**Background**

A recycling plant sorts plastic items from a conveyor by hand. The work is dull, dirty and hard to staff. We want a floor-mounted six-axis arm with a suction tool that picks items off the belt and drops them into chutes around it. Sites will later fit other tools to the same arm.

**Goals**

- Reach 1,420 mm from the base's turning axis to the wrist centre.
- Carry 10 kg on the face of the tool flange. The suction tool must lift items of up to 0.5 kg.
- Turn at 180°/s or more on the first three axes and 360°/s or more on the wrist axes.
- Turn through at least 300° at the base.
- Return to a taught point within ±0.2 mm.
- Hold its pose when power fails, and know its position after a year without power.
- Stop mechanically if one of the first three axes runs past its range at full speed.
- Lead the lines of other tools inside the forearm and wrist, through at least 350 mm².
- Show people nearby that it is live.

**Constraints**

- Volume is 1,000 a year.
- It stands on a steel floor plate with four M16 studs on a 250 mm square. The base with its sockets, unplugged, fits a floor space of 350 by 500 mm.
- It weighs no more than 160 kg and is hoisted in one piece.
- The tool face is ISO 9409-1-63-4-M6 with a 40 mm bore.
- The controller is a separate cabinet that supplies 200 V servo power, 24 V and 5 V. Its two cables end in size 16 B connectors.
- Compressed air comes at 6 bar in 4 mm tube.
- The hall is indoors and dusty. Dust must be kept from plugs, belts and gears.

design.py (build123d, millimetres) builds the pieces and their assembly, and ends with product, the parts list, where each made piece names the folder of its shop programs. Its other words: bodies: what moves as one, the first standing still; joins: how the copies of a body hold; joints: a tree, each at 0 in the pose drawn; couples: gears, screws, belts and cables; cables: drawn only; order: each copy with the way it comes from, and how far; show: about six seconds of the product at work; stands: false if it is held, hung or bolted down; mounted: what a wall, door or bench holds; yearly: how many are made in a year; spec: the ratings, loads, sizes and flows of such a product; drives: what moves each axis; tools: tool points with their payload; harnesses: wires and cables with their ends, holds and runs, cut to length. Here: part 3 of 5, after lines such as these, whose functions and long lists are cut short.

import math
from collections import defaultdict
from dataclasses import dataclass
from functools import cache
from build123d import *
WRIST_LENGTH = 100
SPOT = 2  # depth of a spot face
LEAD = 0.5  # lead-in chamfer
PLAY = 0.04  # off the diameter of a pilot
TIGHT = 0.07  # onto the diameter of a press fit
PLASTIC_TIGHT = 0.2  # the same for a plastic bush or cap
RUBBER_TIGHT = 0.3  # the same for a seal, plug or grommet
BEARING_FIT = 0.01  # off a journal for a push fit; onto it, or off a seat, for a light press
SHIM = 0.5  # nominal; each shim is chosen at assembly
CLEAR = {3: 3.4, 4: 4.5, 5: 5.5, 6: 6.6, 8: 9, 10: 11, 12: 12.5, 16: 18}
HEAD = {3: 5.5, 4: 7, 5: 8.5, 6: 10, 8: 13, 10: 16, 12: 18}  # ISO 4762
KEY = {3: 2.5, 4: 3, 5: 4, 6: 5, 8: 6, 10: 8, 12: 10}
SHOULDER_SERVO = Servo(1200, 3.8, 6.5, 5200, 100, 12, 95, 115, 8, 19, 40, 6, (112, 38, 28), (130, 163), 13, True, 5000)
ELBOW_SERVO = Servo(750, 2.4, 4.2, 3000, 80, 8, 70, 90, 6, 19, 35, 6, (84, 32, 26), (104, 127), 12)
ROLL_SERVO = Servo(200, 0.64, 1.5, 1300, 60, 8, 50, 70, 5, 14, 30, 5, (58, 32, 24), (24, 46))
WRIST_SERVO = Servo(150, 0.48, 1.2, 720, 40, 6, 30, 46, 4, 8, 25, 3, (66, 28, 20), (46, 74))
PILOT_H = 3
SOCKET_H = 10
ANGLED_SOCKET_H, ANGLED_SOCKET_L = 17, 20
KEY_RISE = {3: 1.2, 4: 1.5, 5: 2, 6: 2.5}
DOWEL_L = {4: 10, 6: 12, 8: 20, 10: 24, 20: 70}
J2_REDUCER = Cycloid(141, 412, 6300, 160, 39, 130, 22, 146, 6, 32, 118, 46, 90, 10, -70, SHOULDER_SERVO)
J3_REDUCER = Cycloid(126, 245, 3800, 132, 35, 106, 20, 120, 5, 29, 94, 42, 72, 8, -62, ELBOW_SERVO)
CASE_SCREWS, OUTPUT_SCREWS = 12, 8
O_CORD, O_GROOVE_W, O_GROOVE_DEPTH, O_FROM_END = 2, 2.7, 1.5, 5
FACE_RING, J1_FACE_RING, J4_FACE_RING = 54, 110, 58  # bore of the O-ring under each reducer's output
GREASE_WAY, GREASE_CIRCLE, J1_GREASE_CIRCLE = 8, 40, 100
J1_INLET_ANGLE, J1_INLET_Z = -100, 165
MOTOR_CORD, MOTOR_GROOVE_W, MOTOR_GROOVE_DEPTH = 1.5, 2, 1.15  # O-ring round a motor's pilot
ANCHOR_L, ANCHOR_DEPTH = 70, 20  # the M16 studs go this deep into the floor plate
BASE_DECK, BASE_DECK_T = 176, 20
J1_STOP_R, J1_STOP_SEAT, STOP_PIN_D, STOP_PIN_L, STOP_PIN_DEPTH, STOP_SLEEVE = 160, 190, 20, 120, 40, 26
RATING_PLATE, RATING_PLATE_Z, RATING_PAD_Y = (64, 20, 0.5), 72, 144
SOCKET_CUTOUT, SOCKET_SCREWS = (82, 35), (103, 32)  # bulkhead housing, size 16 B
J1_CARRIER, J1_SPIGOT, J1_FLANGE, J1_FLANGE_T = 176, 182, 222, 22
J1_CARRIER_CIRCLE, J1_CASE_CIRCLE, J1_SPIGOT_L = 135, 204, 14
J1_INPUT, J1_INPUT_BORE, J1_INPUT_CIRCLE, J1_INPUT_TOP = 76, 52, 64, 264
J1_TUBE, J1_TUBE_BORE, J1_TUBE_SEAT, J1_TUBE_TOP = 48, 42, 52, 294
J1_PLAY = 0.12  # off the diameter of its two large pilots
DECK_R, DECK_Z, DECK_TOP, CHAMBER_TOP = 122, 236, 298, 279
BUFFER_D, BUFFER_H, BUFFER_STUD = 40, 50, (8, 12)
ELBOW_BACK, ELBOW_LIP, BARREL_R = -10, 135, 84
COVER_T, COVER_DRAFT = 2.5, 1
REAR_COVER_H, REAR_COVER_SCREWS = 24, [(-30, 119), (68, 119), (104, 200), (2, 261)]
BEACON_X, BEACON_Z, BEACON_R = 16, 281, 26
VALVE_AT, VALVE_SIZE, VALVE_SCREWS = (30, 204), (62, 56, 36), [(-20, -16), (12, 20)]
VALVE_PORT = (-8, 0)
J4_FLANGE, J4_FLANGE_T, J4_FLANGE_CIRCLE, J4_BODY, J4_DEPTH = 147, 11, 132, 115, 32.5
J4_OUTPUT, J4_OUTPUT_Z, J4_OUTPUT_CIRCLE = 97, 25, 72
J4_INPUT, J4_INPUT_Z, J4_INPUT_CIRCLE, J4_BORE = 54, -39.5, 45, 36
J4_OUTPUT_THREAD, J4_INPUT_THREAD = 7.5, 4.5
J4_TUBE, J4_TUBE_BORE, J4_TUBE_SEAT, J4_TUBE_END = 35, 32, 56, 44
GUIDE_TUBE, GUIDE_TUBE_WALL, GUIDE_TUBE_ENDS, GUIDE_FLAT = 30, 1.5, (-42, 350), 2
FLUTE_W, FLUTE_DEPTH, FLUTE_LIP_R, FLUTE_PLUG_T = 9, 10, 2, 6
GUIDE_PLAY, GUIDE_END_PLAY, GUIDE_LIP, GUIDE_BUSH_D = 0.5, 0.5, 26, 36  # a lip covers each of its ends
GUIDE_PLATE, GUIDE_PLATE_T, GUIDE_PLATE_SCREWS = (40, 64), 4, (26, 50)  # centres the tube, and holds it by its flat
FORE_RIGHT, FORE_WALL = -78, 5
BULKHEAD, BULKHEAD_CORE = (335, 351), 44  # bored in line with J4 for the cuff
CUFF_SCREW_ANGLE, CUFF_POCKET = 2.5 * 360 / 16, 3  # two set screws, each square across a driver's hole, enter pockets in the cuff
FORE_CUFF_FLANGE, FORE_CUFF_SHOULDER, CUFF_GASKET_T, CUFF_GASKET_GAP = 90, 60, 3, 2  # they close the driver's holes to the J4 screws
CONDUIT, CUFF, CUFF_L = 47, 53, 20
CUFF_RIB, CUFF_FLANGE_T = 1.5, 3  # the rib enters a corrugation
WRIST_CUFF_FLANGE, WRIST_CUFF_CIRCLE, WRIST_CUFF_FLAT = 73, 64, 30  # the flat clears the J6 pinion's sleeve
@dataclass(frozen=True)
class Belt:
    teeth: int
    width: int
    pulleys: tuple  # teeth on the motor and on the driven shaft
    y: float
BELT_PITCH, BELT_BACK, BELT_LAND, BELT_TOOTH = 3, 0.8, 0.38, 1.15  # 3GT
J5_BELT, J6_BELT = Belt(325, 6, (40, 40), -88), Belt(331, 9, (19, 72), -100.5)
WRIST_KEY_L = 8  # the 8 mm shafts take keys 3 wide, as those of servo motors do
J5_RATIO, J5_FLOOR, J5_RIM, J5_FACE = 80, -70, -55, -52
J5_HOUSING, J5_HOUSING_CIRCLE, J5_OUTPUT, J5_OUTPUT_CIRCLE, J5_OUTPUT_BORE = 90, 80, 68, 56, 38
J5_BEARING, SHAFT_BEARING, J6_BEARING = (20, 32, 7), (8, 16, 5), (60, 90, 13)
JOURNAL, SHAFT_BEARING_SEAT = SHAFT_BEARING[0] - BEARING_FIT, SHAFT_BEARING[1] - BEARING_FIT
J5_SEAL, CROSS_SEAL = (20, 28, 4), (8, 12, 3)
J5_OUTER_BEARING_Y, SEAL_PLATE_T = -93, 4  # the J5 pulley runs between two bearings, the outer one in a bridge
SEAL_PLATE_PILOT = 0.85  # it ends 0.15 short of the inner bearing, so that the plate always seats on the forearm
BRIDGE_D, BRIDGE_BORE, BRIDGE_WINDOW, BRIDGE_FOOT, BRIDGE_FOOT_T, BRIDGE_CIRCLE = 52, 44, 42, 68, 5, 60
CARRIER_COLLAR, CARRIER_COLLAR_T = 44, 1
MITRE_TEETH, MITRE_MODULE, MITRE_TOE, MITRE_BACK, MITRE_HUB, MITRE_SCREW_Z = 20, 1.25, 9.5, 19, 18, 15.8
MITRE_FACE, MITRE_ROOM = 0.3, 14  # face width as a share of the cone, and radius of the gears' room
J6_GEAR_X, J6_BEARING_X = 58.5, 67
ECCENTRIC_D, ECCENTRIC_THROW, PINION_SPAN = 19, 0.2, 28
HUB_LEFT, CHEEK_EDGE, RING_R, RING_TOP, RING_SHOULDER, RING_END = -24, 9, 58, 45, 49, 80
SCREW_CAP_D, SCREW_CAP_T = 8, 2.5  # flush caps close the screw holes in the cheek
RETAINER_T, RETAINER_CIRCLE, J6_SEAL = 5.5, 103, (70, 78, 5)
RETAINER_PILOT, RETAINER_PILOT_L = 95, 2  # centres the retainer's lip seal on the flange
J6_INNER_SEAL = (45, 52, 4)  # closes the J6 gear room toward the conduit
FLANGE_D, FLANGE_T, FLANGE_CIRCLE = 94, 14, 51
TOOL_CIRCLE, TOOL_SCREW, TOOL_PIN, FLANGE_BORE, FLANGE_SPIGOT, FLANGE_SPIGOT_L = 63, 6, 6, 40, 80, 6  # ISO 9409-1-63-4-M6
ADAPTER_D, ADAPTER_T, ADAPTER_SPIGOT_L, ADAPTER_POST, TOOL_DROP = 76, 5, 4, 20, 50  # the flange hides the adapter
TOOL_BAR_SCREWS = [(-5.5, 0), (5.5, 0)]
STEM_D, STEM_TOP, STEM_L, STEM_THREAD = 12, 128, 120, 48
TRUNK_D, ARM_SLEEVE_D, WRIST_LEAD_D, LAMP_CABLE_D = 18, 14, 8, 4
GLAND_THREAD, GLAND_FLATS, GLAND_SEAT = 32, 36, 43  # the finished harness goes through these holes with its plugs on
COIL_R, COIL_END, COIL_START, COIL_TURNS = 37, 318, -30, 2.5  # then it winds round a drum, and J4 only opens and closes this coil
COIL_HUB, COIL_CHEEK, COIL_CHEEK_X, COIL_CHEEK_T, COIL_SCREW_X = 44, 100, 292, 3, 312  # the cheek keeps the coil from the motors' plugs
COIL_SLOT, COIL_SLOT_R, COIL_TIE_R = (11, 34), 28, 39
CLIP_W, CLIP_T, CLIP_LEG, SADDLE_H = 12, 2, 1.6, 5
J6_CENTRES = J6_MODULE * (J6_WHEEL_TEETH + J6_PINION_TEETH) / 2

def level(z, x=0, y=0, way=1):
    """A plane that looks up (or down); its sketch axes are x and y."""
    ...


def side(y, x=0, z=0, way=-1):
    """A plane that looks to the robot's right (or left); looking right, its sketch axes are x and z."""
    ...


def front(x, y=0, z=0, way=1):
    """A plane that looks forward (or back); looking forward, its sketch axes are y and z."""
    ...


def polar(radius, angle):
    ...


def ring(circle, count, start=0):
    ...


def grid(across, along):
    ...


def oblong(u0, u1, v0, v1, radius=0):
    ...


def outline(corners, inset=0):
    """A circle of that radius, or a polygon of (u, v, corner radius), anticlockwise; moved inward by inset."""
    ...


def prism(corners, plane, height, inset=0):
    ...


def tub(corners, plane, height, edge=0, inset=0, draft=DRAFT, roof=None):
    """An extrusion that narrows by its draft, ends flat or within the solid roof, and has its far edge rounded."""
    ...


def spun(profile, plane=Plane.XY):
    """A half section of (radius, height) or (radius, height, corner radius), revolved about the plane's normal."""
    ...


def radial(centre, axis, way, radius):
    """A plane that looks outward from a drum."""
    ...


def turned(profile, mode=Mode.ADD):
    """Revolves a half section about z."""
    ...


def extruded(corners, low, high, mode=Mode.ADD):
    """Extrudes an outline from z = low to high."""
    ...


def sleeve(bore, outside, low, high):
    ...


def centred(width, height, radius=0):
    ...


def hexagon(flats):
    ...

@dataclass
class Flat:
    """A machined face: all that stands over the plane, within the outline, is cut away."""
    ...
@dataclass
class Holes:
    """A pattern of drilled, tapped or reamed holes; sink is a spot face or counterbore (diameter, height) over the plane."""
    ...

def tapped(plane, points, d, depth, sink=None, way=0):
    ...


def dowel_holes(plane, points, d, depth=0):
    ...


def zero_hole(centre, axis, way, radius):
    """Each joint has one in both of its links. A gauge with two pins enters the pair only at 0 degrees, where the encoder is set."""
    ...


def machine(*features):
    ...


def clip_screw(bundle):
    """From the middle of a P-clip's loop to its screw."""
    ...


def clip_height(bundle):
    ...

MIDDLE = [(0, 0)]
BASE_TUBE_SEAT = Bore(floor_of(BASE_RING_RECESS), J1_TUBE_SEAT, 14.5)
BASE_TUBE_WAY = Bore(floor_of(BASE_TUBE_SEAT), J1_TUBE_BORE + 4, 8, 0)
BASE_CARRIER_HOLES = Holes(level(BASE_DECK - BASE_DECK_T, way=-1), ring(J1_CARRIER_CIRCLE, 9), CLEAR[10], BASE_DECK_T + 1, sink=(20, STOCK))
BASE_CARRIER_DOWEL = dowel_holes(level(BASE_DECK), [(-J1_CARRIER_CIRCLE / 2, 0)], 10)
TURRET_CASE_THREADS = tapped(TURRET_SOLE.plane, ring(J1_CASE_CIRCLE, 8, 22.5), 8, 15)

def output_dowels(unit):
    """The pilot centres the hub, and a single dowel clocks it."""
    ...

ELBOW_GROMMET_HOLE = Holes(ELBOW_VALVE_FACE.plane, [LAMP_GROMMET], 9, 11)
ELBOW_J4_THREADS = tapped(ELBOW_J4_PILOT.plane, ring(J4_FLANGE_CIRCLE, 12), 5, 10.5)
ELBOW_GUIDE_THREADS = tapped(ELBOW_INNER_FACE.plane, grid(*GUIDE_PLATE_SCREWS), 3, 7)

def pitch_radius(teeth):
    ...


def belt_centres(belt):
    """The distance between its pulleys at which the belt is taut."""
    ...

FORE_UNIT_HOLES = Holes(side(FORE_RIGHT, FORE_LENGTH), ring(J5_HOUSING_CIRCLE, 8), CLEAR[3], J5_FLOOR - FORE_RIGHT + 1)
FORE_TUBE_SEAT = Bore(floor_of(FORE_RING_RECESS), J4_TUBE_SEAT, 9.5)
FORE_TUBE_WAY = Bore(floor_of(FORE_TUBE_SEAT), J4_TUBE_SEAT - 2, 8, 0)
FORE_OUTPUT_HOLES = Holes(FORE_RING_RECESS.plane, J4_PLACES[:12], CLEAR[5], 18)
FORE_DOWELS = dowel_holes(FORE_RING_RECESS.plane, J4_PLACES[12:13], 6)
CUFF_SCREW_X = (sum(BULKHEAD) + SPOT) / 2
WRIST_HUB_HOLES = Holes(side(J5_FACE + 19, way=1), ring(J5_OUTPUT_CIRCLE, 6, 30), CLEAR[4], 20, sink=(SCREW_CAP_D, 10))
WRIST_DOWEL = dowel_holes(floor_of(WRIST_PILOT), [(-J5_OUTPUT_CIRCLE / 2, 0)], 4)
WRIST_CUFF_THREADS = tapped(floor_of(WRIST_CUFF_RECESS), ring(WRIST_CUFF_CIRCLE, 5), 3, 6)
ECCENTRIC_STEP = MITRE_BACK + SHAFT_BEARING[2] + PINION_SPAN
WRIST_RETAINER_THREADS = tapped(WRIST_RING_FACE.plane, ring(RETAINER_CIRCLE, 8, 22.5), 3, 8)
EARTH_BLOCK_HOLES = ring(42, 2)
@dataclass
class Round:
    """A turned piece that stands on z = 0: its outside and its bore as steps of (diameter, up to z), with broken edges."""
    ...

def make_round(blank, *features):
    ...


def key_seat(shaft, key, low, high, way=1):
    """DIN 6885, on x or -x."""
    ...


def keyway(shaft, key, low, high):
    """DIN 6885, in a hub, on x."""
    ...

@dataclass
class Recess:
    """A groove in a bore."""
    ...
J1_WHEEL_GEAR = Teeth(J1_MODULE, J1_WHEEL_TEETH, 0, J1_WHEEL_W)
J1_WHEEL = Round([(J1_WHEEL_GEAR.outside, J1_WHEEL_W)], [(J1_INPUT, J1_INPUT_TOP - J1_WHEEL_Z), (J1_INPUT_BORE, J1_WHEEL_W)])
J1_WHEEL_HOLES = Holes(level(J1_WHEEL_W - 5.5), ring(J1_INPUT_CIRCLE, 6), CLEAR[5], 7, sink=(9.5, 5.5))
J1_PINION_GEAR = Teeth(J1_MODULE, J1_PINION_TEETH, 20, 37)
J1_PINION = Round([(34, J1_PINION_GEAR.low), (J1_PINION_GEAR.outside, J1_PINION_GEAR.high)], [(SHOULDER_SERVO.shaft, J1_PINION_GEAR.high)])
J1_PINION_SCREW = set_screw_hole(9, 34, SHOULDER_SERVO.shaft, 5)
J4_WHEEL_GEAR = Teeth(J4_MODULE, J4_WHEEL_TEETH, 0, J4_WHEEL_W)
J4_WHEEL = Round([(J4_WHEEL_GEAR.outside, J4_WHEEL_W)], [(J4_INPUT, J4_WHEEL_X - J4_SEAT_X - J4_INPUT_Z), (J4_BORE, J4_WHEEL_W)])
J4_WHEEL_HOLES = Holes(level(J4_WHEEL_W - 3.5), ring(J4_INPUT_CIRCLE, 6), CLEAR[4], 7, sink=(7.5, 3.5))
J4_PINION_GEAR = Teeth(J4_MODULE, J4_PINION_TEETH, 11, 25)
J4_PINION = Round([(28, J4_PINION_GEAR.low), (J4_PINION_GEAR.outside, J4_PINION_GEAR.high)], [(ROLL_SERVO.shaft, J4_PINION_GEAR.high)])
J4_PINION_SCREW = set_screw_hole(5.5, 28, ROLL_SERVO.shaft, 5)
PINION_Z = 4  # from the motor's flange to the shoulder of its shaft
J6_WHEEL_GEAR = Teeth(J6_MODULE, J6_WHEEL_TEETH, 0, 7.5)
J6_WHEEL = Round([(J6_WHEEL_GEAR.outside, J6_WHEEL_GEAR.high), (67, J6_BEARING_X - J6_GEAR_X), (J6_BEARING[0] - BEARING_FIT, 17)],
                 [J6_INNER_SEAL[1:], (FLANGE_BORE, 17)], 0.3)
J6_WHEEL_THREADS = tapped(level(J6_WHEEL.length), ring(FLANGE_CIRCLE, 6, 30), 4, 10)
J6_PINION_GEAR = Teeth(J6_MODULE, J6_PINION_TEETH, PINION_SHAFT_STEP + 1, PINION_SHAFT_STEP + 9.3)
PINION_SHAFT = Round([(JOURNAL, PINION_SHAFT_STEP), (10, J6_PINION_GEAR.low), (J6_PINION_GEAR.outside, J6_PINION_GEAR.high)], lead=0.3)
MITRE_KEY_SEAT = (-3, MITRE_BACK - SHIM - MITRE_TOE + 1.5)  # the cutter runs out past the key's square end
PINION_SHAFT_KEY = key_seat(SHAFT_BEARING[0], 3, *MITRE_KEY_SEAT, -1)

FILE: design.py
CROSS_SHAFT = Round([(JOURNAL, MITRE_BACK - MITRE_TOE), (SHAFT_BEARING[0] + BEARING_FIT, MITRE_BACK + SHAFT_BEARING[2] - MITRE_TOE),
                     (JOURNAL, J6_BELT.width / 2 + 1.5 - J6_BELT.y - J6_CENTRES - MITRE_TOE)], lead=0.3)
CROSS_SHAFT_KEYS = [key_seat(SHAFT_BEARING[0], 3, *span) for span in (MITRE_KEY_SEAT, (CROSS_SHAFT.length - WRIST_KEY_L - 1.5, CROSS_SHAFT.length + 3))]
ECCENTRIC = Round([(ECCENTRIC_D - BEARING_FIT, ECCENTRIC_STEP - MITRE_BACK), (ECCENTRIC_D + 1.4, J6_BEARING_X - MITRE_BACK)],
                  [(SHAFT_BEARING_SEAT, SHAFT_BEARING[2]), (13, ECCENTRIC_STEP - MITRE_BACK), (SHAFT_BEARING_SEAT, J6_BEARING_X - MITRE_BACK)], 0.2)
# Its head is cut away beside the wheel, lies under the J6 bearing, and has a notch for the adjusting key.
ECCENTRIC_CUTS = [Flat(level(J6_GEAR_X - 1 - MITRE_BACK), oblong(-1, 16, -16, 16, 4), 10), Flat(level(ECCENTRIC.length - 2), oblong(-16, -3, -3, 3, 1.5), 3)]
SEAL_PLATE_FACE = SEAL_PLATE_PILOT + SEAL_PLATE_T
SEAL_PLATE = Round([(J5_BEARING[1] - PLAY, SEAL_PLATE_PILOT), (BRIDGE_FOOT, SEAL_PLATE_FACE), (BRIDGE_BORE - PLAY, SEAL_PLATE_FACE + 1)],
                   [(J5_SEAL[1], SEAL_PLATE_FACE + 1)], 0.2)
SEAL_PLATE_HOLES = Holes(level(SEAL_PLATE_FACE), ring(BRIDGE_CIRCLE, 3), CLEAR[3], SEAL_PLATE_T + 0.5)
BRIDGE_ROOF = FORE_RIGHT - SEAL_PLATE_T - J5_OUTER_BEARING_Y
BRIDGE_L = BRIDGE_ROOF + J5_BEARING[2] + 1
BRIDGE = Round([(BRIDGE_FOOT, BRIDGE_FOOT_T), (BRIDGE_D, BRIDGE_L)], [(BRIDGE_BORE, BRIDGE_ROOF), (J5_BEARING[1] - BEARING_FIT, BRIDGE_L - 1), (J5_BEARING[1] - 3, BRIDGE_L)], 0.2)
BRIDGE_BELT_WAY = Flat(level(BRIDGE_ROOF, way=-1), oblong(-42, 0, -BRIDGE_WINDOW / 2, BRIDGE_WINDOW / 2, 6), BRIDGE_ROOF)
BRIDGE_HOLES = Holes(level(0, way=-1), SEAL_PLATE_HOLES.points, CLEAR[3], BRIDGE_FOOT_T + 0.5)
INNER_SPACER = Round([(10.4, PINION_SPAN)], [(SHAFT_BEARING[0] + 0.2, PINION_SPAN)], 0.2)
CARRIER_SEAT = J6_CENTRES + MITRE_BACK + SHAFT_BEARING[2] + J5_FACE + CARRIER_COLLAR_T
CARRIER = Round([(CARRIER_COLLAR, CARRIER_COLLAR_T), (J5_OUTPUT_BORE - PLAY, 9), (22, 15)],
                [(32, 5), (MITRE_HUB + 1.4, CARRIER_SEAT - SHAFT_BEARING[2]), (SHAFT_BEARING[1], CARRIER_SEAT), (13, 15)], 0.3)
J1_TUBE_L = J1_TUBE_TOP - BASE_TUBE_WAY.plane.origin.Z
J1_CABLE_TUBE = Round([(J1_TUBE_SEAT + TIGHT, BASE_TUBE_SEAT.depth), (J1_TUBE, J1_TUBE_L)], [(J1_TUBE_BORE, J1_TUBE_L)], 1)
J4_TUBE_L = FORE_TUBE_WAY.plane.origin.X - J4_TUBE_END

J4_CABLE_TUBE = Round([(J4_TUBE_SEAT + TIGHT, FORE_TUBE_SEAT.depth), (J4_TUBE, J4_TUBE_L)], [(J4_TUBE_BORE, J4_TUBE_L)], 0.4)
RETAINER_L = RETAINER_PILOT_L + RETAINER_T
RETAINER = Round([(RETAINER_PILOT - PLAY, RETAINER_PILOT_L), (2 * RING_R - 4, RETAINER_L)], [(J6_BEARING[1] + 0.6, RETAINER_PILOT_L), (J6_SEAL[1], RETAINER_L)])
RETAINER_HOLES = Holes(level(RETAINER_L), WRIST_RETAINER_THREADS.points, CLEAR[3], RETAINER_T + 1)
FLANGE_L = WRIST_LENGTH - RING_END + 4
FLANGE = Round([(J6_BEARING[0] - PLAY, 4), (J6_SEAL[0], FLANGE_L - FLANGE_T), (FLANGE_D, FLANGE_L - FLANGE_SPIGOT_L), (FLANGE_SPIGOT - PLAY / 2, FLANGE_L)],
               [(FLANGE_BORE, FLANGE_L)])
FLANGE_HOLES = Holes(level(FLANGE_L - 6), J6_WHEEL_THREADS.points, CLEAR[4], FLANGE_L - 5, sink=(7.5, 6))
FLANGE_THREADS = tapped(level(FLANGE_L), ring(TOOL_CIRCLE, 4, 45), TOOL_SCREW, 12)
FLANGE_DOWEL = Holes(level(FLANGE_L), [(TOOL_CIRCLE / 2, 0)], TOOL_PIN, 7, "ream")
FLANGE_ZERO = zero_hole((0, 0, FLANGE_L - 10), (0, 0, 1), (0, -1, 0), FLANGE_D / 2)
ADAPTER = Round([(FLANGE_BORE - 2 * PLAY, ADAPTER_SPIGOT_L), (ADAPTER_D, ADAPTER_SPIGOT_L + ADAPTER_T), (ADAPTER_POST, ADAPTER_SPIGOT_L + TOOL_DROP)])
ADAPTER_HOLES = Holes(level(ADAPTER_SPIGOT_L, way=-1), FLANGE_THREADS.points, CLEAR[TOOL_SCREW], ADAPTER_T + 0.5)
ADAPTER_DOWEL = dowel_holes(ADAPTER_HOLES.plane, FLANGE_DOWEL.points, TOOL_PIN, ADAPTER_T + 0.5)
ADAPTER_THREADS = tapped(level(ADAPTER.length), TOOL_BAR_SCREWS, 4, 11)
CUFF_NOSE = J6_INNER_SEAL[2] + 0.7  # the seal in the J6 gear runs on it
WRIST_CUFF = Round([(J6_INNER_SEAL[0], CUFF_NOSE), (WRIST_CUFF_FLANGE, CUFF_NOSE + CUFF_FLANGE_T), (CUFF - PLAY, CUFF_NOSE + CUFF_L)],
                   [(FLANGE_BORE, CUFF_NOSE + CUFF_FLANGE_T), (CONDUIT - 2 * CUFF_RIB, CUFF_NOSE + CUFF_L)], 0.3)
WRIST_CUFF_HOLES = Holes(level(CUFF_NOSE, way=-1), WRIST_CUFF_THREADS.points, CLEAR[3], CUFF_FLANGE_T + 0.5, countersink=2.24 * 3)
WRIST_CUFF_CUT = Flat(level(CUFF_NOSE + CUFF_FLANGE_T + 0.5, way=-1), oblong(-52, -WRIST_CUFF_FLAT, -30, 30, 6), CUFF_FLANGE_T + 1)
FORE_CUFF_X = BULKHEAD[0] - CUFF_GASKET_GAP - CUFF_FLANGE_T
FORE_CUFF_LIP = GUIDE_TUBE_ENDS[1] + GUIDE_END_PLAY - FORE_CUFF_X
FORE_CUFF = Round([(FORE_CUFF_FLANGE, CUFF_FLANGE_T), (FORE_CUFF_SHOULDER, BULKHEAD[0] + SPOT - FORE_CUFF_X), (CUFF - 2 * PLAY, FORE_CUFF_LIP + CUFF_L - 3)],
                  [(GUIDE_TUBE + GUIDE_PLAY, FORE_CUFF_LIP), (GUIDE_LIP, FORE_CUFF_LIP + 2), (CONDUIT - 2 * CUFF_RIB, FORE_CUFF_LIP + CUFF_L - 3)])
FORE_CUFF_POCKETS = [Holes(radial((0, 0, CUFF_SCREW_X - FORE_CUFF_X), (0, 0, 1), (*polar(1, way * CUFF_SCREW_ANGLE), 0), CUFF / 2), MIDDLE, 6.1, CUFF_POCKET, point=118)
                     for way in (1, -1)]
CUFF_SCREW_TIP = CUFF / 2 - CUFF_POCKET - 0.4  # in the pocket's cone
WRIST_CUFF_GROOVE, FORE_CUFF_GROOVE = (Recess(CONDUIT, cuff.inner[-2][1], cuff.length - CUFF_RIB) for cuff in (WRIST_CUFF, FORE_CUFF))
GUIDE_TUBE_L = GUIDE_TUBE_ENDS[1] - GUIDE_TUBE_ENDS[0]
GUIDE_TUBE_HOLE = Holes(front(-GUIDE_TUBE / 2, 0, COIL_SCREW_X - GUIDE_TUBE_ENDS[0], -1), MIDDLE, 4.1, 3, point=118)  # takes the tip of the drum's set screw
COIL_DRUM_L = FORE_CUFF_X - GUIDE_END_PLAY - COIL_CHEEK_X
COIL_DRUM = Round([(COIL_CHEEK, COIL_CHEEK_T), (COIL_HUB, COIL_DRUM_L)], [(GUIDE_TUBE + 0.3, COIL_DRUM_L)], 0.8, 6)
COIL_DRUM_SLOT = Flat(Plane((*polar(COIL_SLOT_R, COIL_START), COIL_CHEEK_T + COIL_DRUM.root), (*polar(1, COIL_START), 0), (0, 0, -1)), centred(*COIL_SLOT, 4.5), 10)
COIL_DRUM_TIE_HOLE = Holes(level(0, *polar(COIL_TIE_R, COIL_START), -1), MIDDLE, 4, COIL_CHEEK_T + 0.5)
COIL_DRUM_THREAD = tapped(front(-COIL_HUB / 2, 0, COIL_SCREW_X - COIL_CHEEK_X, -1), MIDDLE, 4, 9)
GUIDE_BUSH_X = ELBOW_BACK - REAR_COVER_H + COVER_T + CUFF_FLANGE_T
GUIDE_BUSH = Round([(GUIDE_BUSH_D + 4, CUFF_FLANGE_T), (GUIDE_BUSH_D + PLASTIC_TIGHT, 17)],
                   [(GUIDE_TUBE + GUIDE_PLAY, GUIDE_BUSH_X - GUIDE_TUBE_ENDS[0] + GUIDE_END_PLAY), (GUIDE_LIP, 17)])
STOP_PIN = Round([(STOP_PIN_D - PLAY, STOP_PIN_L)], lead=1)
STEM = Round([(STEM_D, STEM_L)], [(5, STEM_L)])
STEM_PORTS = [tapped(level(0, way=-1), MIDDLE, 6, 10), tapped(level(STEM_L), MIDDLE, 6, 10)]


def make_keyed_pinion(blank, teeth, screw, servo):
    with BuildPart() as pinion:
        turned(blank.section())
        keyway(servo.shaft, servo.key, 0, blank.length)
        machine(teeth, screw)
    return pinion.part


def make_j1_centre_gear():
    return make_round(J1_WHEEL, J1_WHEEL_GEAR, J1_WHEEL_HOLES)


def make_j1_pinion():
    return make_keyed_pinion(J1_PINION, J1_PINION_GEAR, J1_PINION_SCREW, SHOULDER_SERVO)


def make_j4_wheel():
    return make_round(J4_WHEEL, J4_WHEEL_GEAR, J4_WHEEL_HOLES)


def make_j4_pinion():
    return make_keyed_pinion(J4_PINION, J4_PINION_GEAR, J4_PINION_SCREW, ROLL_SERVO)


def make_j6_hollow_gear():
    return make_round(J6_WHEEL, J6_WHEEL_GEAR, J6_WHEEL_THREADS)


def make_j6_pinion_shaft():
    return make_round(PINION_SHAFT, J6_PINION_GEAR, PINION_SHAFT_KEY)


def make_cross_shaft():
    return make_round(CROSS_SHAFT, *CROSS_SHAFT_KEYS)


def make_eccentric_sleeve():
    (seat, shoulder), (head, length) = ECCENTRIC.outer
    with BuildPart() as eccentric:
        with Locations((0, ECCENTRIC_THROW)):
            add(spun([(0, 0), (seat / 2, 0), (seat / 2, shoulder), (0, shoulder)]))
        extruded(head / 2, shoulder, length)
        turned([(0, 0), *ECCENTRIC.chain(ECCENTRIC.inner, -1), (0, length)], Mode.SUBTRACT)
        machine(*ECCENTRIC_CUTS)
    return eccentric.part


def make_seal_plate():
    return make_round(SEAL_PLATE, SEAL_PLATE_HOLES)


def make_bearing_bridge():
    return make_round(BRIDGE, BRIDGE_BELT_WAY, BRIDGE_HOLES)


def make_inner_spacer():
    return make_round(INNER_SPACER)


def make_bearing_carrier():
    return make_round(CARRIER)


def make_j1_cable_tube():
    return make_round(J1_CABLE_TUBE)


def make_j4_cable_tube():
    return make_round(J4_CABLE_TUBE)


def make_bearing_retainer():
    return make_round(RETAINER, RETAINER_HOLES)


def make_tool_flange():
    return make_round(FLANGE, FLANGE_HOLES, FLANGE_THREADS, FLANGE_DOWEL, FLANGE_ZERO)


def make_tool_adapter():
    return make_round(ADAPTER, ADAPTER_HOLES, ADAPTER_DOWEL, ADAPTER_THREADS)


def make_wrist_cuff():
    return make_round(WRIST_CUFF, WRIST_CUFF_GROOVE, WRIST_CUFF_HOLES, WRIST_CUFF_CUT)


def make_forearm_cuff():
    return make_round(FORE_CUFF, FORE_CUFF_GROOVE, *FORE_CUFF_POCKETS)


def make_cuff_gasket():
    return make_washer(FORE_CUFF_SHOULDER, FORE_CUFF_FLANGE, CUFF_GASKET_T)


def guide_outline(play=0):
    """The guide tube's round with its flat on x."""
    with BuildSketch() as section:
        Circle((GUIDE_TUBE + play) / 2)
        split(bisect_by=Plane.YZ.offset((GUIDE_TUBE + play) / 2 - GUIDE_FLAT), keep=Keep.BOTTOM)
    return section.sketch


def flute_outline(inset=0):
    """The flute opens toward -y."""
    half, floor = FLUTE_W / 2, FLUTE_DEPTH - GUIDE_TUBE / 2
    return Face(outline([(-half, -GUIDE_TUBE, 0), (half, -GUIDE_TUBE, 0), (half, floor, half), (-half, floor, half)], inset))


def guide_section():
    with BuildSketch() as section:
        add(guide_outline())
        add(flute_outline(), mode=Mode.SUBTRACT)
        fillet(section.vertices().group_by(Axis.Y)[0] + section.vertices().group_by(Axis.X)[-1], FLUTE_LIP_R)
        offset(amount=-GUIDE_TUBE_WALL, mode=Mode.SUBTRACT)
    return section.face()


def make_guide_tube():
    with BuildPart() as tube:
        extrude(guide_section(), GUIDE_TUBE_L, dir=(0, 0, 1))
        machine(GUIDE_TUBE_HOLE)
    return tube.part


def make_coil_drum():
    return make_round(COIL_DRUM, COIL_DRUM_SLOT, COIL_DRUM_TIE_HOLE, COIL_DRUM_THREAD)


def make_flute_plug():
    with BuildPart() as plug:
        extrude(flute_outline(-RUBBER_TIGHT / 2), FLUTE_PLUG_T, dir=(0, 0, 1))
        extruded(GUIDE_TUBE / 2, 0, FLUTE_PLUG_T, Mode.INTERSECT)
    return plug.part


def make_guide_plate():
    with BuildPart() as plate:
        extruded(centred(*GUIDE_PLATE, 6), 0, GUIDE_PLATE_T)
        extrude(guide_outline(GUIDE_PLAY), GUIDE_PLATE_T, dir=(0, 0, 1), mode=Mode.SUBTRACT)
        with Locations(*ELBOW_GUIDE_THREADS.points):
            Hole(CLEAR[3] / 2)
    return plate.part


def make_guide_bush():
    return make_round(GUIDE_BUSH)


def make_stop_pin():
    return make_round(STOP_PIN)


def make_suction_stem():
    return make_round(STEM, *STEM_PORTS)


# ---------------------------------------------------------------- bought drive units
# A motor's flange lies on z = 0, its shaft points to +z and its sockets to +x.


def blind(points, d, face, depth):
    """Plain holes for the threads of a bought unit, from z = face down (or, if negative, up) by depth."""
    add([prism(d / 2, level(face, *point), -depth) for point in points], mode=Mode.SUBTRACT)


def plugs(servo):
    """The power plug and the encoder plug: its name, and its width, thickness and depth in the socket."""
    if servo.sealed:
        return ("M23 6", 23, 23, 3), ("M12 8", 12, 12, 3)
    return ("Mega-Fit 2x3", 18.6, 13.2, 11) if servo.amps > 3 else ("Micro-Fit 2x3", 10.1, 7.1, 6), ("Micro-Fit 2x4", 13.1, 7.1, 6)


def socket_shell(wide, thick):
    return centred(wide + 3, thick + 2, 1)


def socket_mouth(servo, k):
    if servo.sealed:
        return side(ANGLED_SOCKET_L - servo.socket_shift, servo.flange / 2 + ANGLED_SOCKET_H, -servo.sockets[k], 1)
    return front(servo.flange / 2 + SOCKET_H, -servo.socket_shift, -servo.sockets[k])


def make_motor_section(servo, k):
    """The stator (0), brake (1) or encoder (2), with the socket that it carries."""
    top, low, size = -sum(servo.lengths[:k]), -sum(servo.lengths[:k + 1]), servo.flange
    with BuildPart() as section:
        with BuildSketch(level(low)):
            RectangleRounded(size, size, 0.22 * size)
            with PolarLocations(servo.circle / 2, 4, 45):
                Circle(HEAD[servo.screw] / 2 + 2, mode=Mode.SUBTRACT)  # room for the screws
        extrude(amount=top - low)
        if k == 0:
            extruded(centred(size, size, 0.06 * size), -servo.flange_t, 0)
            turned([(0, 0), ((servo.pilot - PLAY) / 2, 0), ((servo.pilot - PLAY) / 2, PILOT_H, LEAD), (0, PILOT_H)])
            blind(ring(servo.circle, 4, 45), CLEAR[servo.screw], 0, servo.flange_t)
        for i, (name, wide, thick, deep) in enumerate(plugs(servo)):
            mouth, foot = socket_mouth(servo, i), front(size / 2, -servo.socket_shift, -servo.sockets[i])
            if low < -servo.sockets[i] < top and servo.sealed:
                add([prism(centred(wide + 5, wide + 5, 3), foot, 3), tub(centred(wide + 2, wide + 2, 6), foot, ANGLED_SOCKET_H + wide / 2 + 1, 4)])
                add(prism(wide / 2, mouth, -ANGLED_SOCKET_L))
                add(prism(wide / 2 - 1.5, mouth, -deep), mode=Mode.SUBTRACT)
            elif low < -servo.sockets[i] < top:
                add(prism(socket_shell(wide, thick), mouth, -SOCKET_H - 1))
                add(prism(centred(wide, thick), mouth, -deep), mode=Mode.SUBTRACT)
        extruded(0.26 * size, low + 5, top - (servo.flange_t + 2 if k == 0 else 5), Mode.SUBTRACT)
        extruded(servo.shaft / 2 + 1.05, low + 5 * (k == 2), PILOT_H, Mode.SUBTRACT)
    return section.part


def make_motor_rotor(servo):
    """Shaft, magnets, brake disc and code disc."""
    stator, brake, encoder = servo.lengths
    r, drum = servo.shaft / 2, 0.26 * servo.flange - 0.6
    with BuildPart() as rotor:
        turned([(0, -stator - brake - encoder / 2), (r + 1, -stator - brake - encoder / 2), (r + 1, PINION_Z), (r, PINION_Z), (r, servo.shaft_l, LEAD), (0, servo.shaft_l)])
        extruded(drum, 8 - stator, -servo.flange_t - 5)
        extruded(drum, -stator - brake / 2 - 2, -stator - brake / 2 + 2)
        extruded(drum, -stator - brake - encoder / 2, -stator - brake - encoder / 2 + 1.5)
        extruded(oblong(0, r + KEY_RISE[servo.key], -servo.key / 2 + 0.02, servo.key / 2 - 0.02), PINION_Z + 2, servo.shaft_l - 2)
    return rotor.part


def o_groove(spigot, end):
    turned(sleeve(spigot - 2 * O_GROOVE_DEPTH, spigot + 1, end - O_GROOVE_W / 2, end + O_GROOVE_W / 2), Mode.SUBTRACT)


O_RINGS = {  # bore and cord
    **{f"{axis} O-ring": (spigot - 2 * O_GROOVE_DEPTH, O_CORD) for axis, spigot in (("J1", J1_SPIGOT), ("J2", J2_REDUCER.spigot), ("J3", J3_REDUCER.spigot), ("J4", J4_BODY))},
    **{f"{name} motor O-ring": (servo.pilot, MOTOR_CORD) for name, servo in (("Shoulder", SHOULDER_SERVO), ("Elbow", ELBOW_SERVO), ("Roll", ROLL_SERVO))},
    "Output O-ring": (FACE_RING, O_CORD), "J1 output O-ring": (J1_FACE_RING, O_CORD), "J4 output O-ring": (J4_FACE_RING, O_CORD), "Cuff O-ring": (CUFF, MOTOR_CORD),
}


def make_o_ring(bore, cord):
    with BuildPart() as seal:
        Torus((bore + cord) / 2, cord / 2)
    return seal.part


def make_cycloid_case(unit):
    bore, spigot = unit.output / 2 + 0.1, (unit.spigot - PLAY) / 2
    with BuildPart() as case:
        turned([(bore, -unit.spigot_l), (spigot, -unit.spigot_l, 1), (spigot, 0), (unit.case / 2, 0, 1), (unit.case / 2, unit.case_l, 0.8), (bore, unit.case_l)])
        o_groove(unit.spigot, O_FROM_END - unit.spigot_l)
        with Locations((0, 0, unit.case_l)), PolarLocations(unit.case_circle / 2, CASE_SCREWS, 15):
            CounterBoreHole(CLEAR[unit.case_screw] / 2, HEAD[unit.case_screw] / 2 + 0.5, unit.case_l - unit.grip, unit.case_l)
    return case.part


def make_cycloid_output(unit):
    r = (unit.output - PLAY) / 2
    with BuildPart() as output:
        turned([(9, 2 - unit.spigot_l), (r, 2 - unit.spigot_l), (r, unit.output_z, 0.8), (9, unit.output_z)])
        blind(ring(unit.output_circle, OUTPUT_SCREWS), unit.output_screw, unit.output_z, 22)
        blind(output_dowels(unit), unit.output_screw, unit.output_z, 14)
        blind(ring(GREASE_CIRCLE, 3), GREASE_WAY, unit.output_z, unit.output_z + unit.spigot_l)  # the grease's way past the cranks
    return output.part


INPUT_HUB, INPUT_SCREW_Z = 34, 10


def make_cycloid_input(unit):
    """The input gear, on its motor's shaft; z = 0 is the shaft's shoulder."""
    servo, end = unit.servo, unit.output_z - unit.motor_z - PINION_Z - 4
    with BuildPart() as gear:
        turned([(servo.shaft / 2, 0), (INPUT_HUB / 2, 0, 1), (INPUT_HUB / 2, servo.shaft_l, 2), (6.5, servo.shaft_l), (6.5, end - 10), (8.8, end - 10), (8.8, end, 1), (0, end),
                (0, servo.shaft_l - 3), (servo.shaft / 2, servo.shaft_l - 3)])
        keyway(servo.shaft, servo.key, 0, servo.shaft_l - 3)
        add(prism(2.5, front(0, 0, INPUT_SCREW_Z), INPUT_HUB), mode=Mode.SUBTRACT)
    return gear.part


def make_j1_reducer_case():
    bore, spigot, low = J1_CARRIER / 2 - 5.9, (J1_SPIGOT - J1_PLAY) / 2, BASE_DECK - DECK_Z + 10
    with BuildPart() as case:
        turned([(bore, low), (spigot, low, 1), (spigot, -J1_FLANGE_T), (J1_FLANGE / 2, -J1_FLANGE_T, 1), (J1_FLANGE / 2, 0, 1), (spigot, 0), (spigot, J1_SPIGOT_L, 1),
                (bore, J1_SPIGOT_L)])
        o_groove(J1_SPIGOT, J1_SPIGOT_L - O_FROM_END)
        blind(TURRET_CASE_THREADS.points, CLEAR[8], 0, J1_FLANGE_T)
    return case.part


def make_j1_reducer_carrier():
    r, low, bore = (J1_CARRIER - J1_PLAY) / 2, BASE_DECK - DECK_Z, J1_INPUT / 2 + 0.1
    with BuildPart() as carrier:
        turned([(J1_INPUT_BORE / 2, low), (r, low, 0.8), (r, low + 9), (r - 6, low + 9), (r - 6, J1_SPIGOT_L), (bore, J1_SPIGOT_L), (bore, 0.1), (bore + 6, 0.1), (bore + 6, -10.1),
                (J1_INPUT_BORE / 2, -10.1)])
        blind(BASE_CARRIER_HOLES.points, 10, low, -24)
        blind(BASE_CARRIER_DOWEL.points, 10, low, -14)
        blind(ring(J1_GREASE_CIRCLE, 3, J1_INLET_ANGLE + 60), GREASE_WAY, low, low - J1_SPIGOT_L)  # the grease's way past the cranks
    return carrier.part


def make_j1_reducer_input():
    top = J1_INPUT_TOP - DECK_Z
    with BuildPart() as sun:
        turned(sleeve(J1_INPUT_BORE, J1_INPUT - PLAY, -10, top))
        turned(sleeve(J1_INPUT_BORE, J1_INPUT + 12, -10, 0))  # its bearing
        blind(J1_WHEEL_HOLES.points, 5, top, 13)
    return sun.part


def make_j4_reducer_housing():
    body = (J4_BODY - PLAY) / 2
    with BuildPart() as housing:
        turned([(22.1, -J4_DEPTH), (body, -J4_DEPTH, 1), (body, 0), (J4_FLANGE / 2, 0), (J4_FLANGE / 2, J4_FLANGE_T), (body, J4_FLANGE_T), (body, J4_OUTPUT_Z - 4, 1),
                (J4_OUTPUT / 2 + 0.1, J4_OUTPUT_Z - 4), (J4_OUTPUT / 2 + 0.1, 2), (22.1, 2)])
        o_groove(J4_BODY, -O_FROM_END)
        blind(ELBOW_J4_THREADS.points, CLEAR[5], J4_FLANGE_T, J4_FLANGE_T)
    return housing.part


def make_j4_reducer_output():
    with BuildPart() as output:
        turned([(22.1, 2.2), ((J4_OUTPUT - PLAY) / 2, 2.2), ((J4_OUTPUT - PLAY) / 2, J4_OUTPUT_Z, 0.8), (22.1, J4_OUTPUT_Z)])
        blind(FORE_OUTPUT_HOLES.points, 5, J4_OUTPUT_Z, J4_OUTPUT_THREAD)
        blind(FORE_DOWELS.points, 6, J4_OUTPUT_Z, J4_OUTPUT_THREAD)
    return output.part


def make_j4_reducer_input():
    with BuildPart() as shaft:
        turned([(J4_BORE / 2, J4_INPUT_Z), ((J4_INPUT - PLAY) / 2, J4_INPUT_Z, LEAD), ((J4_INPUT - PLAY) / 2, -J4_DEPTH - 0.3), (22, -J4_DEPTH - 0.3), (22, J4_OUTPUT_Z - 1),
                (J4_BORE / 2, J4_OUTPUT_Z - 1)])
        blind(J4_WHEEL_HOLES.points, 4, J4_INPUT_Z, -J4_INPUT_THREAD)
    return shaft.part


# The J5 unit has its z along the link's y, and z = 0 on the J4 axis.
J5_INPUT_END = J5_OUTER_BEARING_Y - J5_BEARING[2]


def make_j5_reducer_housing():
    r = (J5_HOUSING - PLAY) / 2
    with BuildPart() as housing:
        turned([(14, J5_FLOOR), (r, J5_FLOOR, LEAD), (r, J5_RIM), (J5_OUTPUT / 2 + 0.1, J5_RIM), (J5_OUTPUT / 2 + 0.1, J5_FACE - 8.2), (25.1, J5_FACE - 8.2),
                (25.1, J5_FLOOR + 1), (14, J5_FLOOR + 1)])
        blind(FORE_UNIT_HOLES.points, 3, J5_FLOOR, -10)
    return housing.part


def make_j5_reducer_output():
    with BuildPart() as output:
        turned(sleeve(J5_OUTPUT_BORE, J5_OUTPUT - PLAY, J5_FACE - 8, J5_FACE))
        blind(WRIST_HUB_HOLES.points, 4, J5_FACE, 8)
        blind(WRIST_DOWEL.points, 4, J5_FACE, 6)
    return output.part


def make_j5_reducer_input():
    tight, hub, seat = (J5_BEARING[0] + BEARING_FIT) / 2, (J5_BEARING[0] - BEARING_FIT) / 2, SHAFT_BEARING_SEAT / 2
    step_z, mouth, seal = J5_FLOOR - J5_BEARING[2], J5_FLOOR + 3.4, CROSS_SEAL[1] / 2
    with BuildPart() as generator:
        turned([(seat, J5_INPUT_END), (hub, J5_INPUT_END, LEAD), (hub, step_z), (tight, step_z), (tight, J5_FLOOR), (11.8, J5_FLOOR), (11.8, J5_FLOOR + 1.2),
                (25, J5_FLOOR + 1.2), (25, J5_FACE - 8.2), (11.5, J5_FACE - 8.2), (11.5, mouth), (seal, mouth), (seal, J5_FLOOR), (5, J5_FLOOR),
                (5, J5_OUTER_BEARING_Y + 0.5), (6.5, J5_OUTER_BEARING_Y + 0.5), (6.5, J5_OUTER_BEARING_Y), (seat, J5_OUTER_BEARING_Y)])
        machine(key_seat(J5_BEARING[0], 4, J5_BELT.y - WRIST_KEY_L / 2, J5_BELT.y + WRIST_KEY_L / 2))
    return generator.part


def make_bearing_ring(size, outer):
    bore, outside, width = size
    race = bore + (outside - bore) * (0.5 if size == J6_BEARING else 0.32)
    with BuildPart() as bearing:
        section = sleeve(race + 0.1, outside, 0, width) if outer else sleeve(bore, race, 0, width)
        turned([(r, z, 0.2 if 2 * r in (bore, outside) else 0) for r, z in section])
    return bearing.part


def make_lip_seal(size):
    shaft, outside, width = (size[0] - RUBBER_TIGHT) / 2, (size[1] + RUBBER_TIGHT) / 2, size[2]
    t = min(1.5, (outside - shaft) / 3)
    with BuildPart() as seal:
        turned([(shaft + 0.8 * t, 0), (outside, 0), (outside, width), (outside - t, width), (outside - t, 0.9 * t), (shaft + 1.6 * t, 0.9 * t), (shaft + t, 0.85 * width),
                (shaft, 0.85 * width), (shaft, 0.65 * width)])
    return seal.part

def make_mitre_gear():
    """Its cones meet at the origin; a tooth, the keyway and the set screw lie on x."""
    m, r = MITRE_MODULE, MITRE_MODULE * MITRE_TEETH / 2

    def heel(rise, across=0):
        radius = r + rise * m * math.sqrt(0.5)
        return Vector(*polar(radius, math.degrees(across * m / radius)), 2 * r - radius)

    tip, root, face = heel(1), heel(-1.6), 1 - MITRE_FACE
    flank = [(-1.25, 0.42), (-0.8, 0.49), (-0.4, 0.61), (0, 0.79), (0.4, 1.0), (0.8, 1.26), (1.3, 1.64)]  # height and half the gap, in modules
    gap = [heel(rise, way * half) for way in (1, -1) for rise, half in flank[::way]]
    with BuildPart() as gear:
        turned([(SHAFT_BEARING[0] / 2, root.Z * face), (root.X * face, root.Z * face), (tip.X * face, tip.Z * face), (tip.X, tip.Z), (MITRE_HUB / 2, 2 * r - MITRE_HUB / 2),
                (MITRE_HUB / 2, MITRE_BACK - SHIM), (SHAFT_BEARING[0] / 2, MITRE_BACK - SHIM)])
        keyway(SHAFT_BEARING[0], 3, 0, MITRE_BACK)
        with PolarLocations(0, MITRE_TEETH, 180 / MITRE_TEETH):
            add(Solid.make_loft([Wire.make_polygon([p * size for p in gap]) for size in (0.6, 1.1)], ruled=True), mode=Mode.SUBTRACT)
        add(prism(1.5, front(0, 0, MITRE_SCREW_Z), MITRE_HUB), mode=Mode.SUBTRACT)
    return gear.part


@dataclass
class Pulley:
    """A flanged 3GT pulley, its belt on z = 0 and its hub below; a groove, the keyway and the set screw lie on x."""
    teeth: int
    belt: Belt
    bore: int
    key: int
    hub: tuple = None  # diameter, down to z
    dish: tuple = None  # diameter, up to z
    screw_z: float = 0


J5_MOTOR_PULLEY = Pulley(J5_BELT.pulleys[0], J5_BELT, WRIST_SERVO.shaft, WRIST_SERVO.key)
J5_PULLEY = Pulley(J5_BELT.pulleys[1], J5_BELT, J5_BEARING[0], 4)
J6_MOTOR_PULLEY = Pulley(J6_BELT.pulleys[0], J6_BELT, WRIST_SERVO.shaft, WRIST_SERVO.key, hub=(18, -17), screw_z=-11)
J6_PULLEY = Pulley(J6_BELT.pulleys[1], J6_BELT, SHAFT_BEARING[0], 3, (15, -2), (BRIDGE_D + 4, 1), 3.2)


def make_pulley(pulley):
    r, half = pitch_radius(pulley.teeth) - BELT_LAND, pulley.belt.width / 2 + 1.5
    groove = [(r, -1.15), (r - 1.28, -0.72), (r - 1.28, 0.72), (r, 1.15)]
    with BuildPart() as wheel:
        extruded([(*polar(radius, 360 * k / pulley.teeth + math.degrees(across / radius)), 0) for k in range(pulley.teeth) for radius, across in groove], 1 - half, half - 1)
        extruded(r + 2, -half, 1 - half)
        extruded(r + 2, half - 1, half)
        if pulley.dish:
            extruded(pulley.dish[0] / 2, -half, pulley.dish[1], Mode.SUBTRACT)
        if pulley.hub:
            extruded(pulley.hub[0] / 2, pulley.hub[1], pulley.dish[1] if pulley.dish else -half)
        Hole(pulley.bore / 2)
        keyway(pulley.bore, pulley.key, pulley.hub[1] if pulley.hub else -half, half)
        add(prism(1.5, front(0, 0, pulley.screw_z), 40), mode=Mode.SUBTRACT)
    return wheel.part


def make_belt(belt):
    """Round the motor's pulley at the origin and the driven one on x, with a tooth at its far end."""
    small, large = map(pitch_radius, belt.pulleys)
    centres = belt_centres(belt)
    wrap = math.acos((small - large) / centres)
    run = centres * math.sin(wrap)

    def point(along, out):
        way, along = math.copysign(1, along), abs(along)
        straight = min(max(along - large * wrap, 0), run)
        angle = min(along / large, wrap) + max(along - large * wrap - run, 0) / small
        radius = large + (small - large) * straight / run + out
        return centres * (1 - straight / run) + radius * math.cos(angle), way * radius * math.sin(angle), -belt.width / 2

    tooth = [(-0.85, -BELT_LAND), (-0.45, -BELT_LAND - BELT_TOOTH), (0.45, -BELT_LAND - BELT_TOOTH), (0.85, -BELT_LAND)]
    inside = [point(k * BELT_PITCH + u, out) for k in range(-(belt.teeth // 2), belt.teeth // 2 + 1) for u, out in tooth]
    a, b, c, d = (point(along, BELT_BACK) for along in (large * wrap, large * wrap + run, -large * wrap - run, -large * wrap))
    with BuildPart() as loop:
        with BuildLine() as back:
            Line(a, b)
            ThreePointArc(b, point(belt.teeth * BELT_PITCH / 2, BELT_BACK), c)
            Line(c, d)
            ThreePointArc(d, point(0, BELT_BACK), a)
        extrude(Face(back.wire(), [Wire.make_polygon(inside)]), belt.width, dir=(0, 0, 1), clean=False)
    return loop.part


# ---------------------------------------------------------------- bought fittings and fasteners
# A fitting seats on z = 0 with its thread toward -z.


def shank(d, length):
    turned([(0, -length), (0.4 * d, -length), (d / 2, 0.1 * d - length), (d / 2, 0), (0, 0)])


def make_cap_screw(d, length):
    with BuildPart() as screw:
        turned([(0, -length), (0.4 * d, -length), (d / 2, 0.1 * d - length), (d / 2, 0), (HEAD[d] / 2, 0), (HEAD[d] / 2, 0.9 * d), (0.45 * HEAD[d], d), (0, d)])
        extruded(hexagon(KEY[d]), 0.45 * d, d, Mode.SUBTRACT)
    return screw.part


def make_button_screw(d, length):
    r, key = {4: (3.8, 2.5), 5: (4.75, 3), 6: (5.25, 4)}[d]
    with BuildPart() as screw:
        turned([(0, 0), (r, 0), (r, 0.08 * d), (0.9 * r, 0.22 * d), (0.45 * r, 0.55 * d), (0, 0.55 * d)])
        shank(d, length)
        extruded(hexagon(key), 0.2 * d, d, Mode.SUBTRACT)
    return screw.part


def make_countersunk_screw(d, length):
    with BuildPart() as screw:
        turned([(0, -length), (0.4 * d, -length), (d / 2, 0.1 * d - length), (d / 2, -0.62 * d), (1.12 * d, 0), (0, 0)])
        extruded(hexagon(2 * d / 3), -0.44 * d, 0, Mode.SUBTRACT)
    return screw.part


def make_set_screw(d, length):
    with BuildPart() as screw:
        shank(d, length)
        extruded(hexagon(d / 2), -0.4 * min(length, d + 1), 0, Mode.SUBTRACT)
    return screw.part


def make_nut(d, flats, height):
    with BuildPart() as nut:
        extruded(hexagon(flats), 0, height)
        turned([(d / 2, 0), (flats / 2, 0), (0.6 * flats, 1.3), (0.6 * flats, height - 1.3), (flats / 2, height), (d / 2, height)], Mode.INTERSECT)
    return nut.part


def make_washer(bore, outside, thick):
    with BuildPart() as washer:
        turned(sleeve(bore, outside, 0, thick))
    return washer.part


def make_anchor_stud():
    with BuildPart() as stud:
        turned([(0, -ANCHOR_L), (8, -ANCHOR_L), (8, 0, LEAD), (0, 0)])
    return stud.part


def make_standoff(d, flats, height, stud):
    with BuildPart() as post:
        extruded(hexagon(flats), 0, height)
        shank(d, stud)
        blind(MIDDLE, d, height, 2 * d)
    return post.part


EYES = {8: (20, 13), 12: (30, 20.5)}  # DIN 580: bore of the eye, length of the shank


def make_eye_bolt(d):
    eye, length = EYES[d]
    with BuildPart() as bolt:
        turned([(0, 0), (eye / 2, 0), (eye / 2, 0.15 * eye), (0.3 * eye, 0.3 * eye), (0, 0.3 * eye)])
        with Locations(side(0, 0, 0.9 * eye)):
            Torus(0.7 * eye, 0.2 * eye)
        shank(d, length)
    return bolt.part


def make_dowel(d):
    length, lead = DOWEL_L[d], d / 10
    with BuildPart() as pin:
        turned(Round([(d, length)], lead=lead).section())
    return pin.part


KEY_FORM = {3: "B", 4: "A"}  # DIN 6885: A has round ends, and B bears over its whole length


def make_key(width):
    """It lies along z, its top on x = 0."""
    with BuildPart() as key:
        add(prism(centred(width, WRIST_KEY_L, width / 2 * (KEY_FORM[width] == "A")), front(0), -width))
    return key.part


def make_buffer():  # stud, foot and urethane are one body
    with BuildPart() as buffer:
        turned([(0, 0), (BUFFER_D / 2, 0), (BUFFER_D / 2, BUFFER_H, 3), (0, BUFFER_H)])
        shank(*BUFFER_STUD)
    return buffer.part


def make_rating_plate():
    with BuildPart() as plate:
        extruded(centred(*RATING_PLATE[:2], 2), 0, RATING_PLATE[2])
    return plate.part


def make_tie_saddle():
    """The bundle runs along y over the bridge, and the screw lies on x."""
    with BuildPart() as saddle:
        extruded(oblong(-5, clip_screw(TRUNK_D) + 6, -CLIP_W / 2, CLIP_W / 2, 1), 0, CLIP_LEG)
        extruded(centred(10, CLIP_W, 1), 0, SADDLE_H)
        extruded(centred(10, 6), CLIP_LEG, SADDLE_H - 1.5, Mode.SUBTRACT)
        blind([(clip_screw(TRUNK_D), 0)], 5.3, CLIP_LEG, CLIP_LEG)
    return saddle.part


EARTH_BLOCK_H, EARTH_CLAMPS = 20, [(6 * (column - 2), v) for v in (4, -4) for column in range(5)]


def make_earth_block():
    with BuildPart() as block:
        extruded(centred(52, 12, 3), 0, 4)
        extruded(centred(32, 20, 1), 0, EARTH_BLOCK_H)
        blind(EARTH_BLOCK_HOLES, CLEAR[4], 4, 4)
    return block.part


def make_grease_nipple(d):  # DIN 71412 A
    with BuildPart() as nipple:
        extruded(hexagon(d + 1), 0, 3)
        turned([(0, 3), (2.2, 3), (2.2, 5.5), (3.25, 7), (2, 10), (0, 10)])
        shank(d, 5.5)
    return nipple.part


def make_p_clip(bundle):
    """The bundle runs along y, and the screw lies on x; band and liner are one body"""
    with BuildPart() as clip:
        extruded([(0, -CLIP_W / 2, 0), (clip_screw(bundle) + 6, -CLIP_W / 2, 4), (clip_screw(bundle) + 6, CLIP_W / 2, 4), (0, CLIP_W / 2, 0)], 0, CLIP_LEG)
        with Locations(side(0, 0, clip_height(bundle))):
            Cylinder(clip_height(bundle), CLIP_W)
            Cylinder(bundle / 2, CLIP_W, mode=Mode.SUBTRACT)
        blind([(clip_screw(bundle), 0)], 5.3, CLIP_LEG, CLIP_LEG)
    return clip.part


GLAND_H, GLAND_GRIP = 28, 20  # its seal grips the sleeve at this height


def make_gland_half():
    """Two like halves close round the laid harness, and are screwed in together; their latches and seal are left out"""
    with BuildPart() as gland:
        extruded(hexagon(GLAND_FLATS), 0, 5)
        turned([(0, -8), (GLAND_THREAD / 2, -8), (GLAND_THREAD / 2, 7), (14, 7), (14, GLAND_H, 6), (0, GLAND_H)])
        extruded(hexagon(29), 7, 14)
        Hole(ARM_SLEEVE_D / 2)
        extruded(ARM_SLEEVE_D / 2 + 3, -8, GLAND_GRIP - 6, Mode.SUBTRACT)
        split(bisect_by=Plane.YZ)
    return gland.part


def make_grommet():
    r = (ELBOW_GROMMET_HOLE.d + RUBBER_TIGHT) / 2
    with BuildPart() as grommet:
        turned([(2.2, -8), (r, -8), (r, 0), (6.5, 0), (6.5, 2, 1), (2.2, 2)])
    return grommet.part


def make_plug(hole, wall):
    """Its barb springs out behind the wall."""
    r = (hole + RUBBER_TIGHT) / 2
    with BuildPart() as plug:
        turned([(0, -wall - 2), (r - 0.6, -wall - 2), (r + 0.5, -wall), (r, -wall), (r, 0), (r + 2, 0), (r + 2, 1.5, 1), (0, 1.5)])
    return plug.part


def make_screw_cap():
    r = (SCREW_CAP_D + PLASTIC_TIGHT) / 2
    with BuildPart() as cap:
        turned([(0, -1), (r - 1, -1), (r - 1, -SCREW_CAP_T), (r - LEAD, -SCREW_CAP_T), (r, LEAD - SCREW_CAP_T), (r, 0), (0, 0)])
    return cap.part


def make_socket_housing():  # its two locking levers are drawn shut, in one body with it
    with BuildPart() as housing:
        extruded(centred(113, 43, 4), 0, 4)
        extruded(centred(93, 43, 5), 4, 28)
        for way in (1, -1):
            with Locations((way * 30, 0)):
                add(prism(4, side(29, 0, 16), 58))  # pivot
                add([prism(oblong(-8, 8, 10, 44, 6), side(y), 3) for y in (29, -26)])  # arms
        extruded(centred(*SOCKET_CUTOUT, 3), 0, 28, Mode.SUBTRACT)
        blind(grid(*SOCKET_SCREWS), CLEAR[4], 4, 4)
    return housing.part


INSERT_BACK = -12
CONTACTS = [(9 * (column - 3.5), 4.6 * (row - 2.5)) for column in range(8) for row in range(6)]  # drawn on one grid


def make_socket_insert():
    with BuildPart() as insert:
        extruded(centred(78, 32, 2), INSERT_BACK, 24)
        extruded(centred(*SOCKET_CUTOUT, 3), 14, 18)
        with Locations((0, 0, 24)), Locations(*CONTACTS):
            Hole(1.2, 6)
    return insert.part


def make_air_inlet():
    with BuildPart() as inlet:
        extruded(hexagon(15), 0, 6)
        turned([(0, -16), (6, -16, 1), (6, 16, 2), (0, 16)])
        Hole(2)
    return inlet.part


BATTERY_D, BATTERY_L, HOLDER_FLOOR, HOLDER_TOP = 18.5, 50.5, -34, 14


def make_battery():
    with BuildPart() as cell:
        turned([(0, 0), (BATTERY_D / 2, 0, 1), (BATTERY_D / 2, BATTERY_L, 1), (0, BATTERY_L)])
    return cell.part


def make_battery_holder():  # its contacts and spring are left out
    with BuildPart() as holder:
        turned([(0, HOLDER_FLOOR - 3), (11, HOLDER_FLOOR - 3), (11, -8), (12.5, -8), (12.5, HOLDER_TOP), (0, HOLDER_TOP)])
        extruded(hexagon(27), 0, 5)
        blind(MIDDLE, BATTERY_D + 0.3, HOLDER_TOP, HOLDER_TOP - HOLDER_FLOOR)
    return holder.part


def make_battery_cap():
    roof = HOLDER_FLOOR + BATTERY_L
    with BuildPart() as cap:
        turned([(12.5, 5), (15, 5), (15, roof + 3, 2), (0, roof + 3), (0, roof), (12.5, roof)])
    return cap.part


BEACON_BASE_H = 14


def make_beacon_base():
    with BuildPart() as base:
        turned([(0, 0), (BEACON_R, 0), (BEACON_R, BEACON_BASE_H), (0, BEACON_BASE_H)])
        shank(8, 10)
    return base.part


def make_beacon_lamp():
    with BuildPart() as lamp:
        turned([(0, BEACON_BASE_H), (20, BEACON_BASE_H), (18, 34, 9), (0, 34)])
    return lamp.part


def make_beacon_dome():
    with BuildPart() as dome:
        turned([(BEACON_R - 2, BEACON_BASE_H), (BEACON_R, BEACON_BASE_H), (BEACON_R - 1, 62, 18), (0, 62), (0, 60), (BEACON_R - 3, 60, 16)])
    return dome.part


VALVE_NECK = (-VALVE_SIZE[0] / 2 - 6, 16, -VALVE_SIZE[2] - 11)
VALVE_OUTLET = Plane(VALVE_NECK, (1, 0, 0), (0, *polar(1, -15))).offset(24)


def make_valve():
    """It stands toward -z, with its air inlet and socket in the face that seats."""
    wide, high, deep = VALVE_SIZE
    with BuildPart() as valve:
        add(tub(centred(wide, high, 10), level(0), -deep, 5, draft=2))
        add(prism(4, front(VALVE_NECK[0], VALVE_NECK[1], -10), 14), mode=Mode.SUBTRACT)
        blind(VALVE_SCREWS, CLEAR[4], 0, deep)
        blind(VALVE_SCREWS, 8, -30, deep)
        blind([(VALVE_PORT[0] + 6, VALVE_PORT[1])], 4, 0, 10)
        add(prism(centred(5.9, 7.5), level(0, VALVE_PORT[0] - 6, VALVE_PORT[1]), -5), mode=Mode.SUBTRACT)
    return valve.part
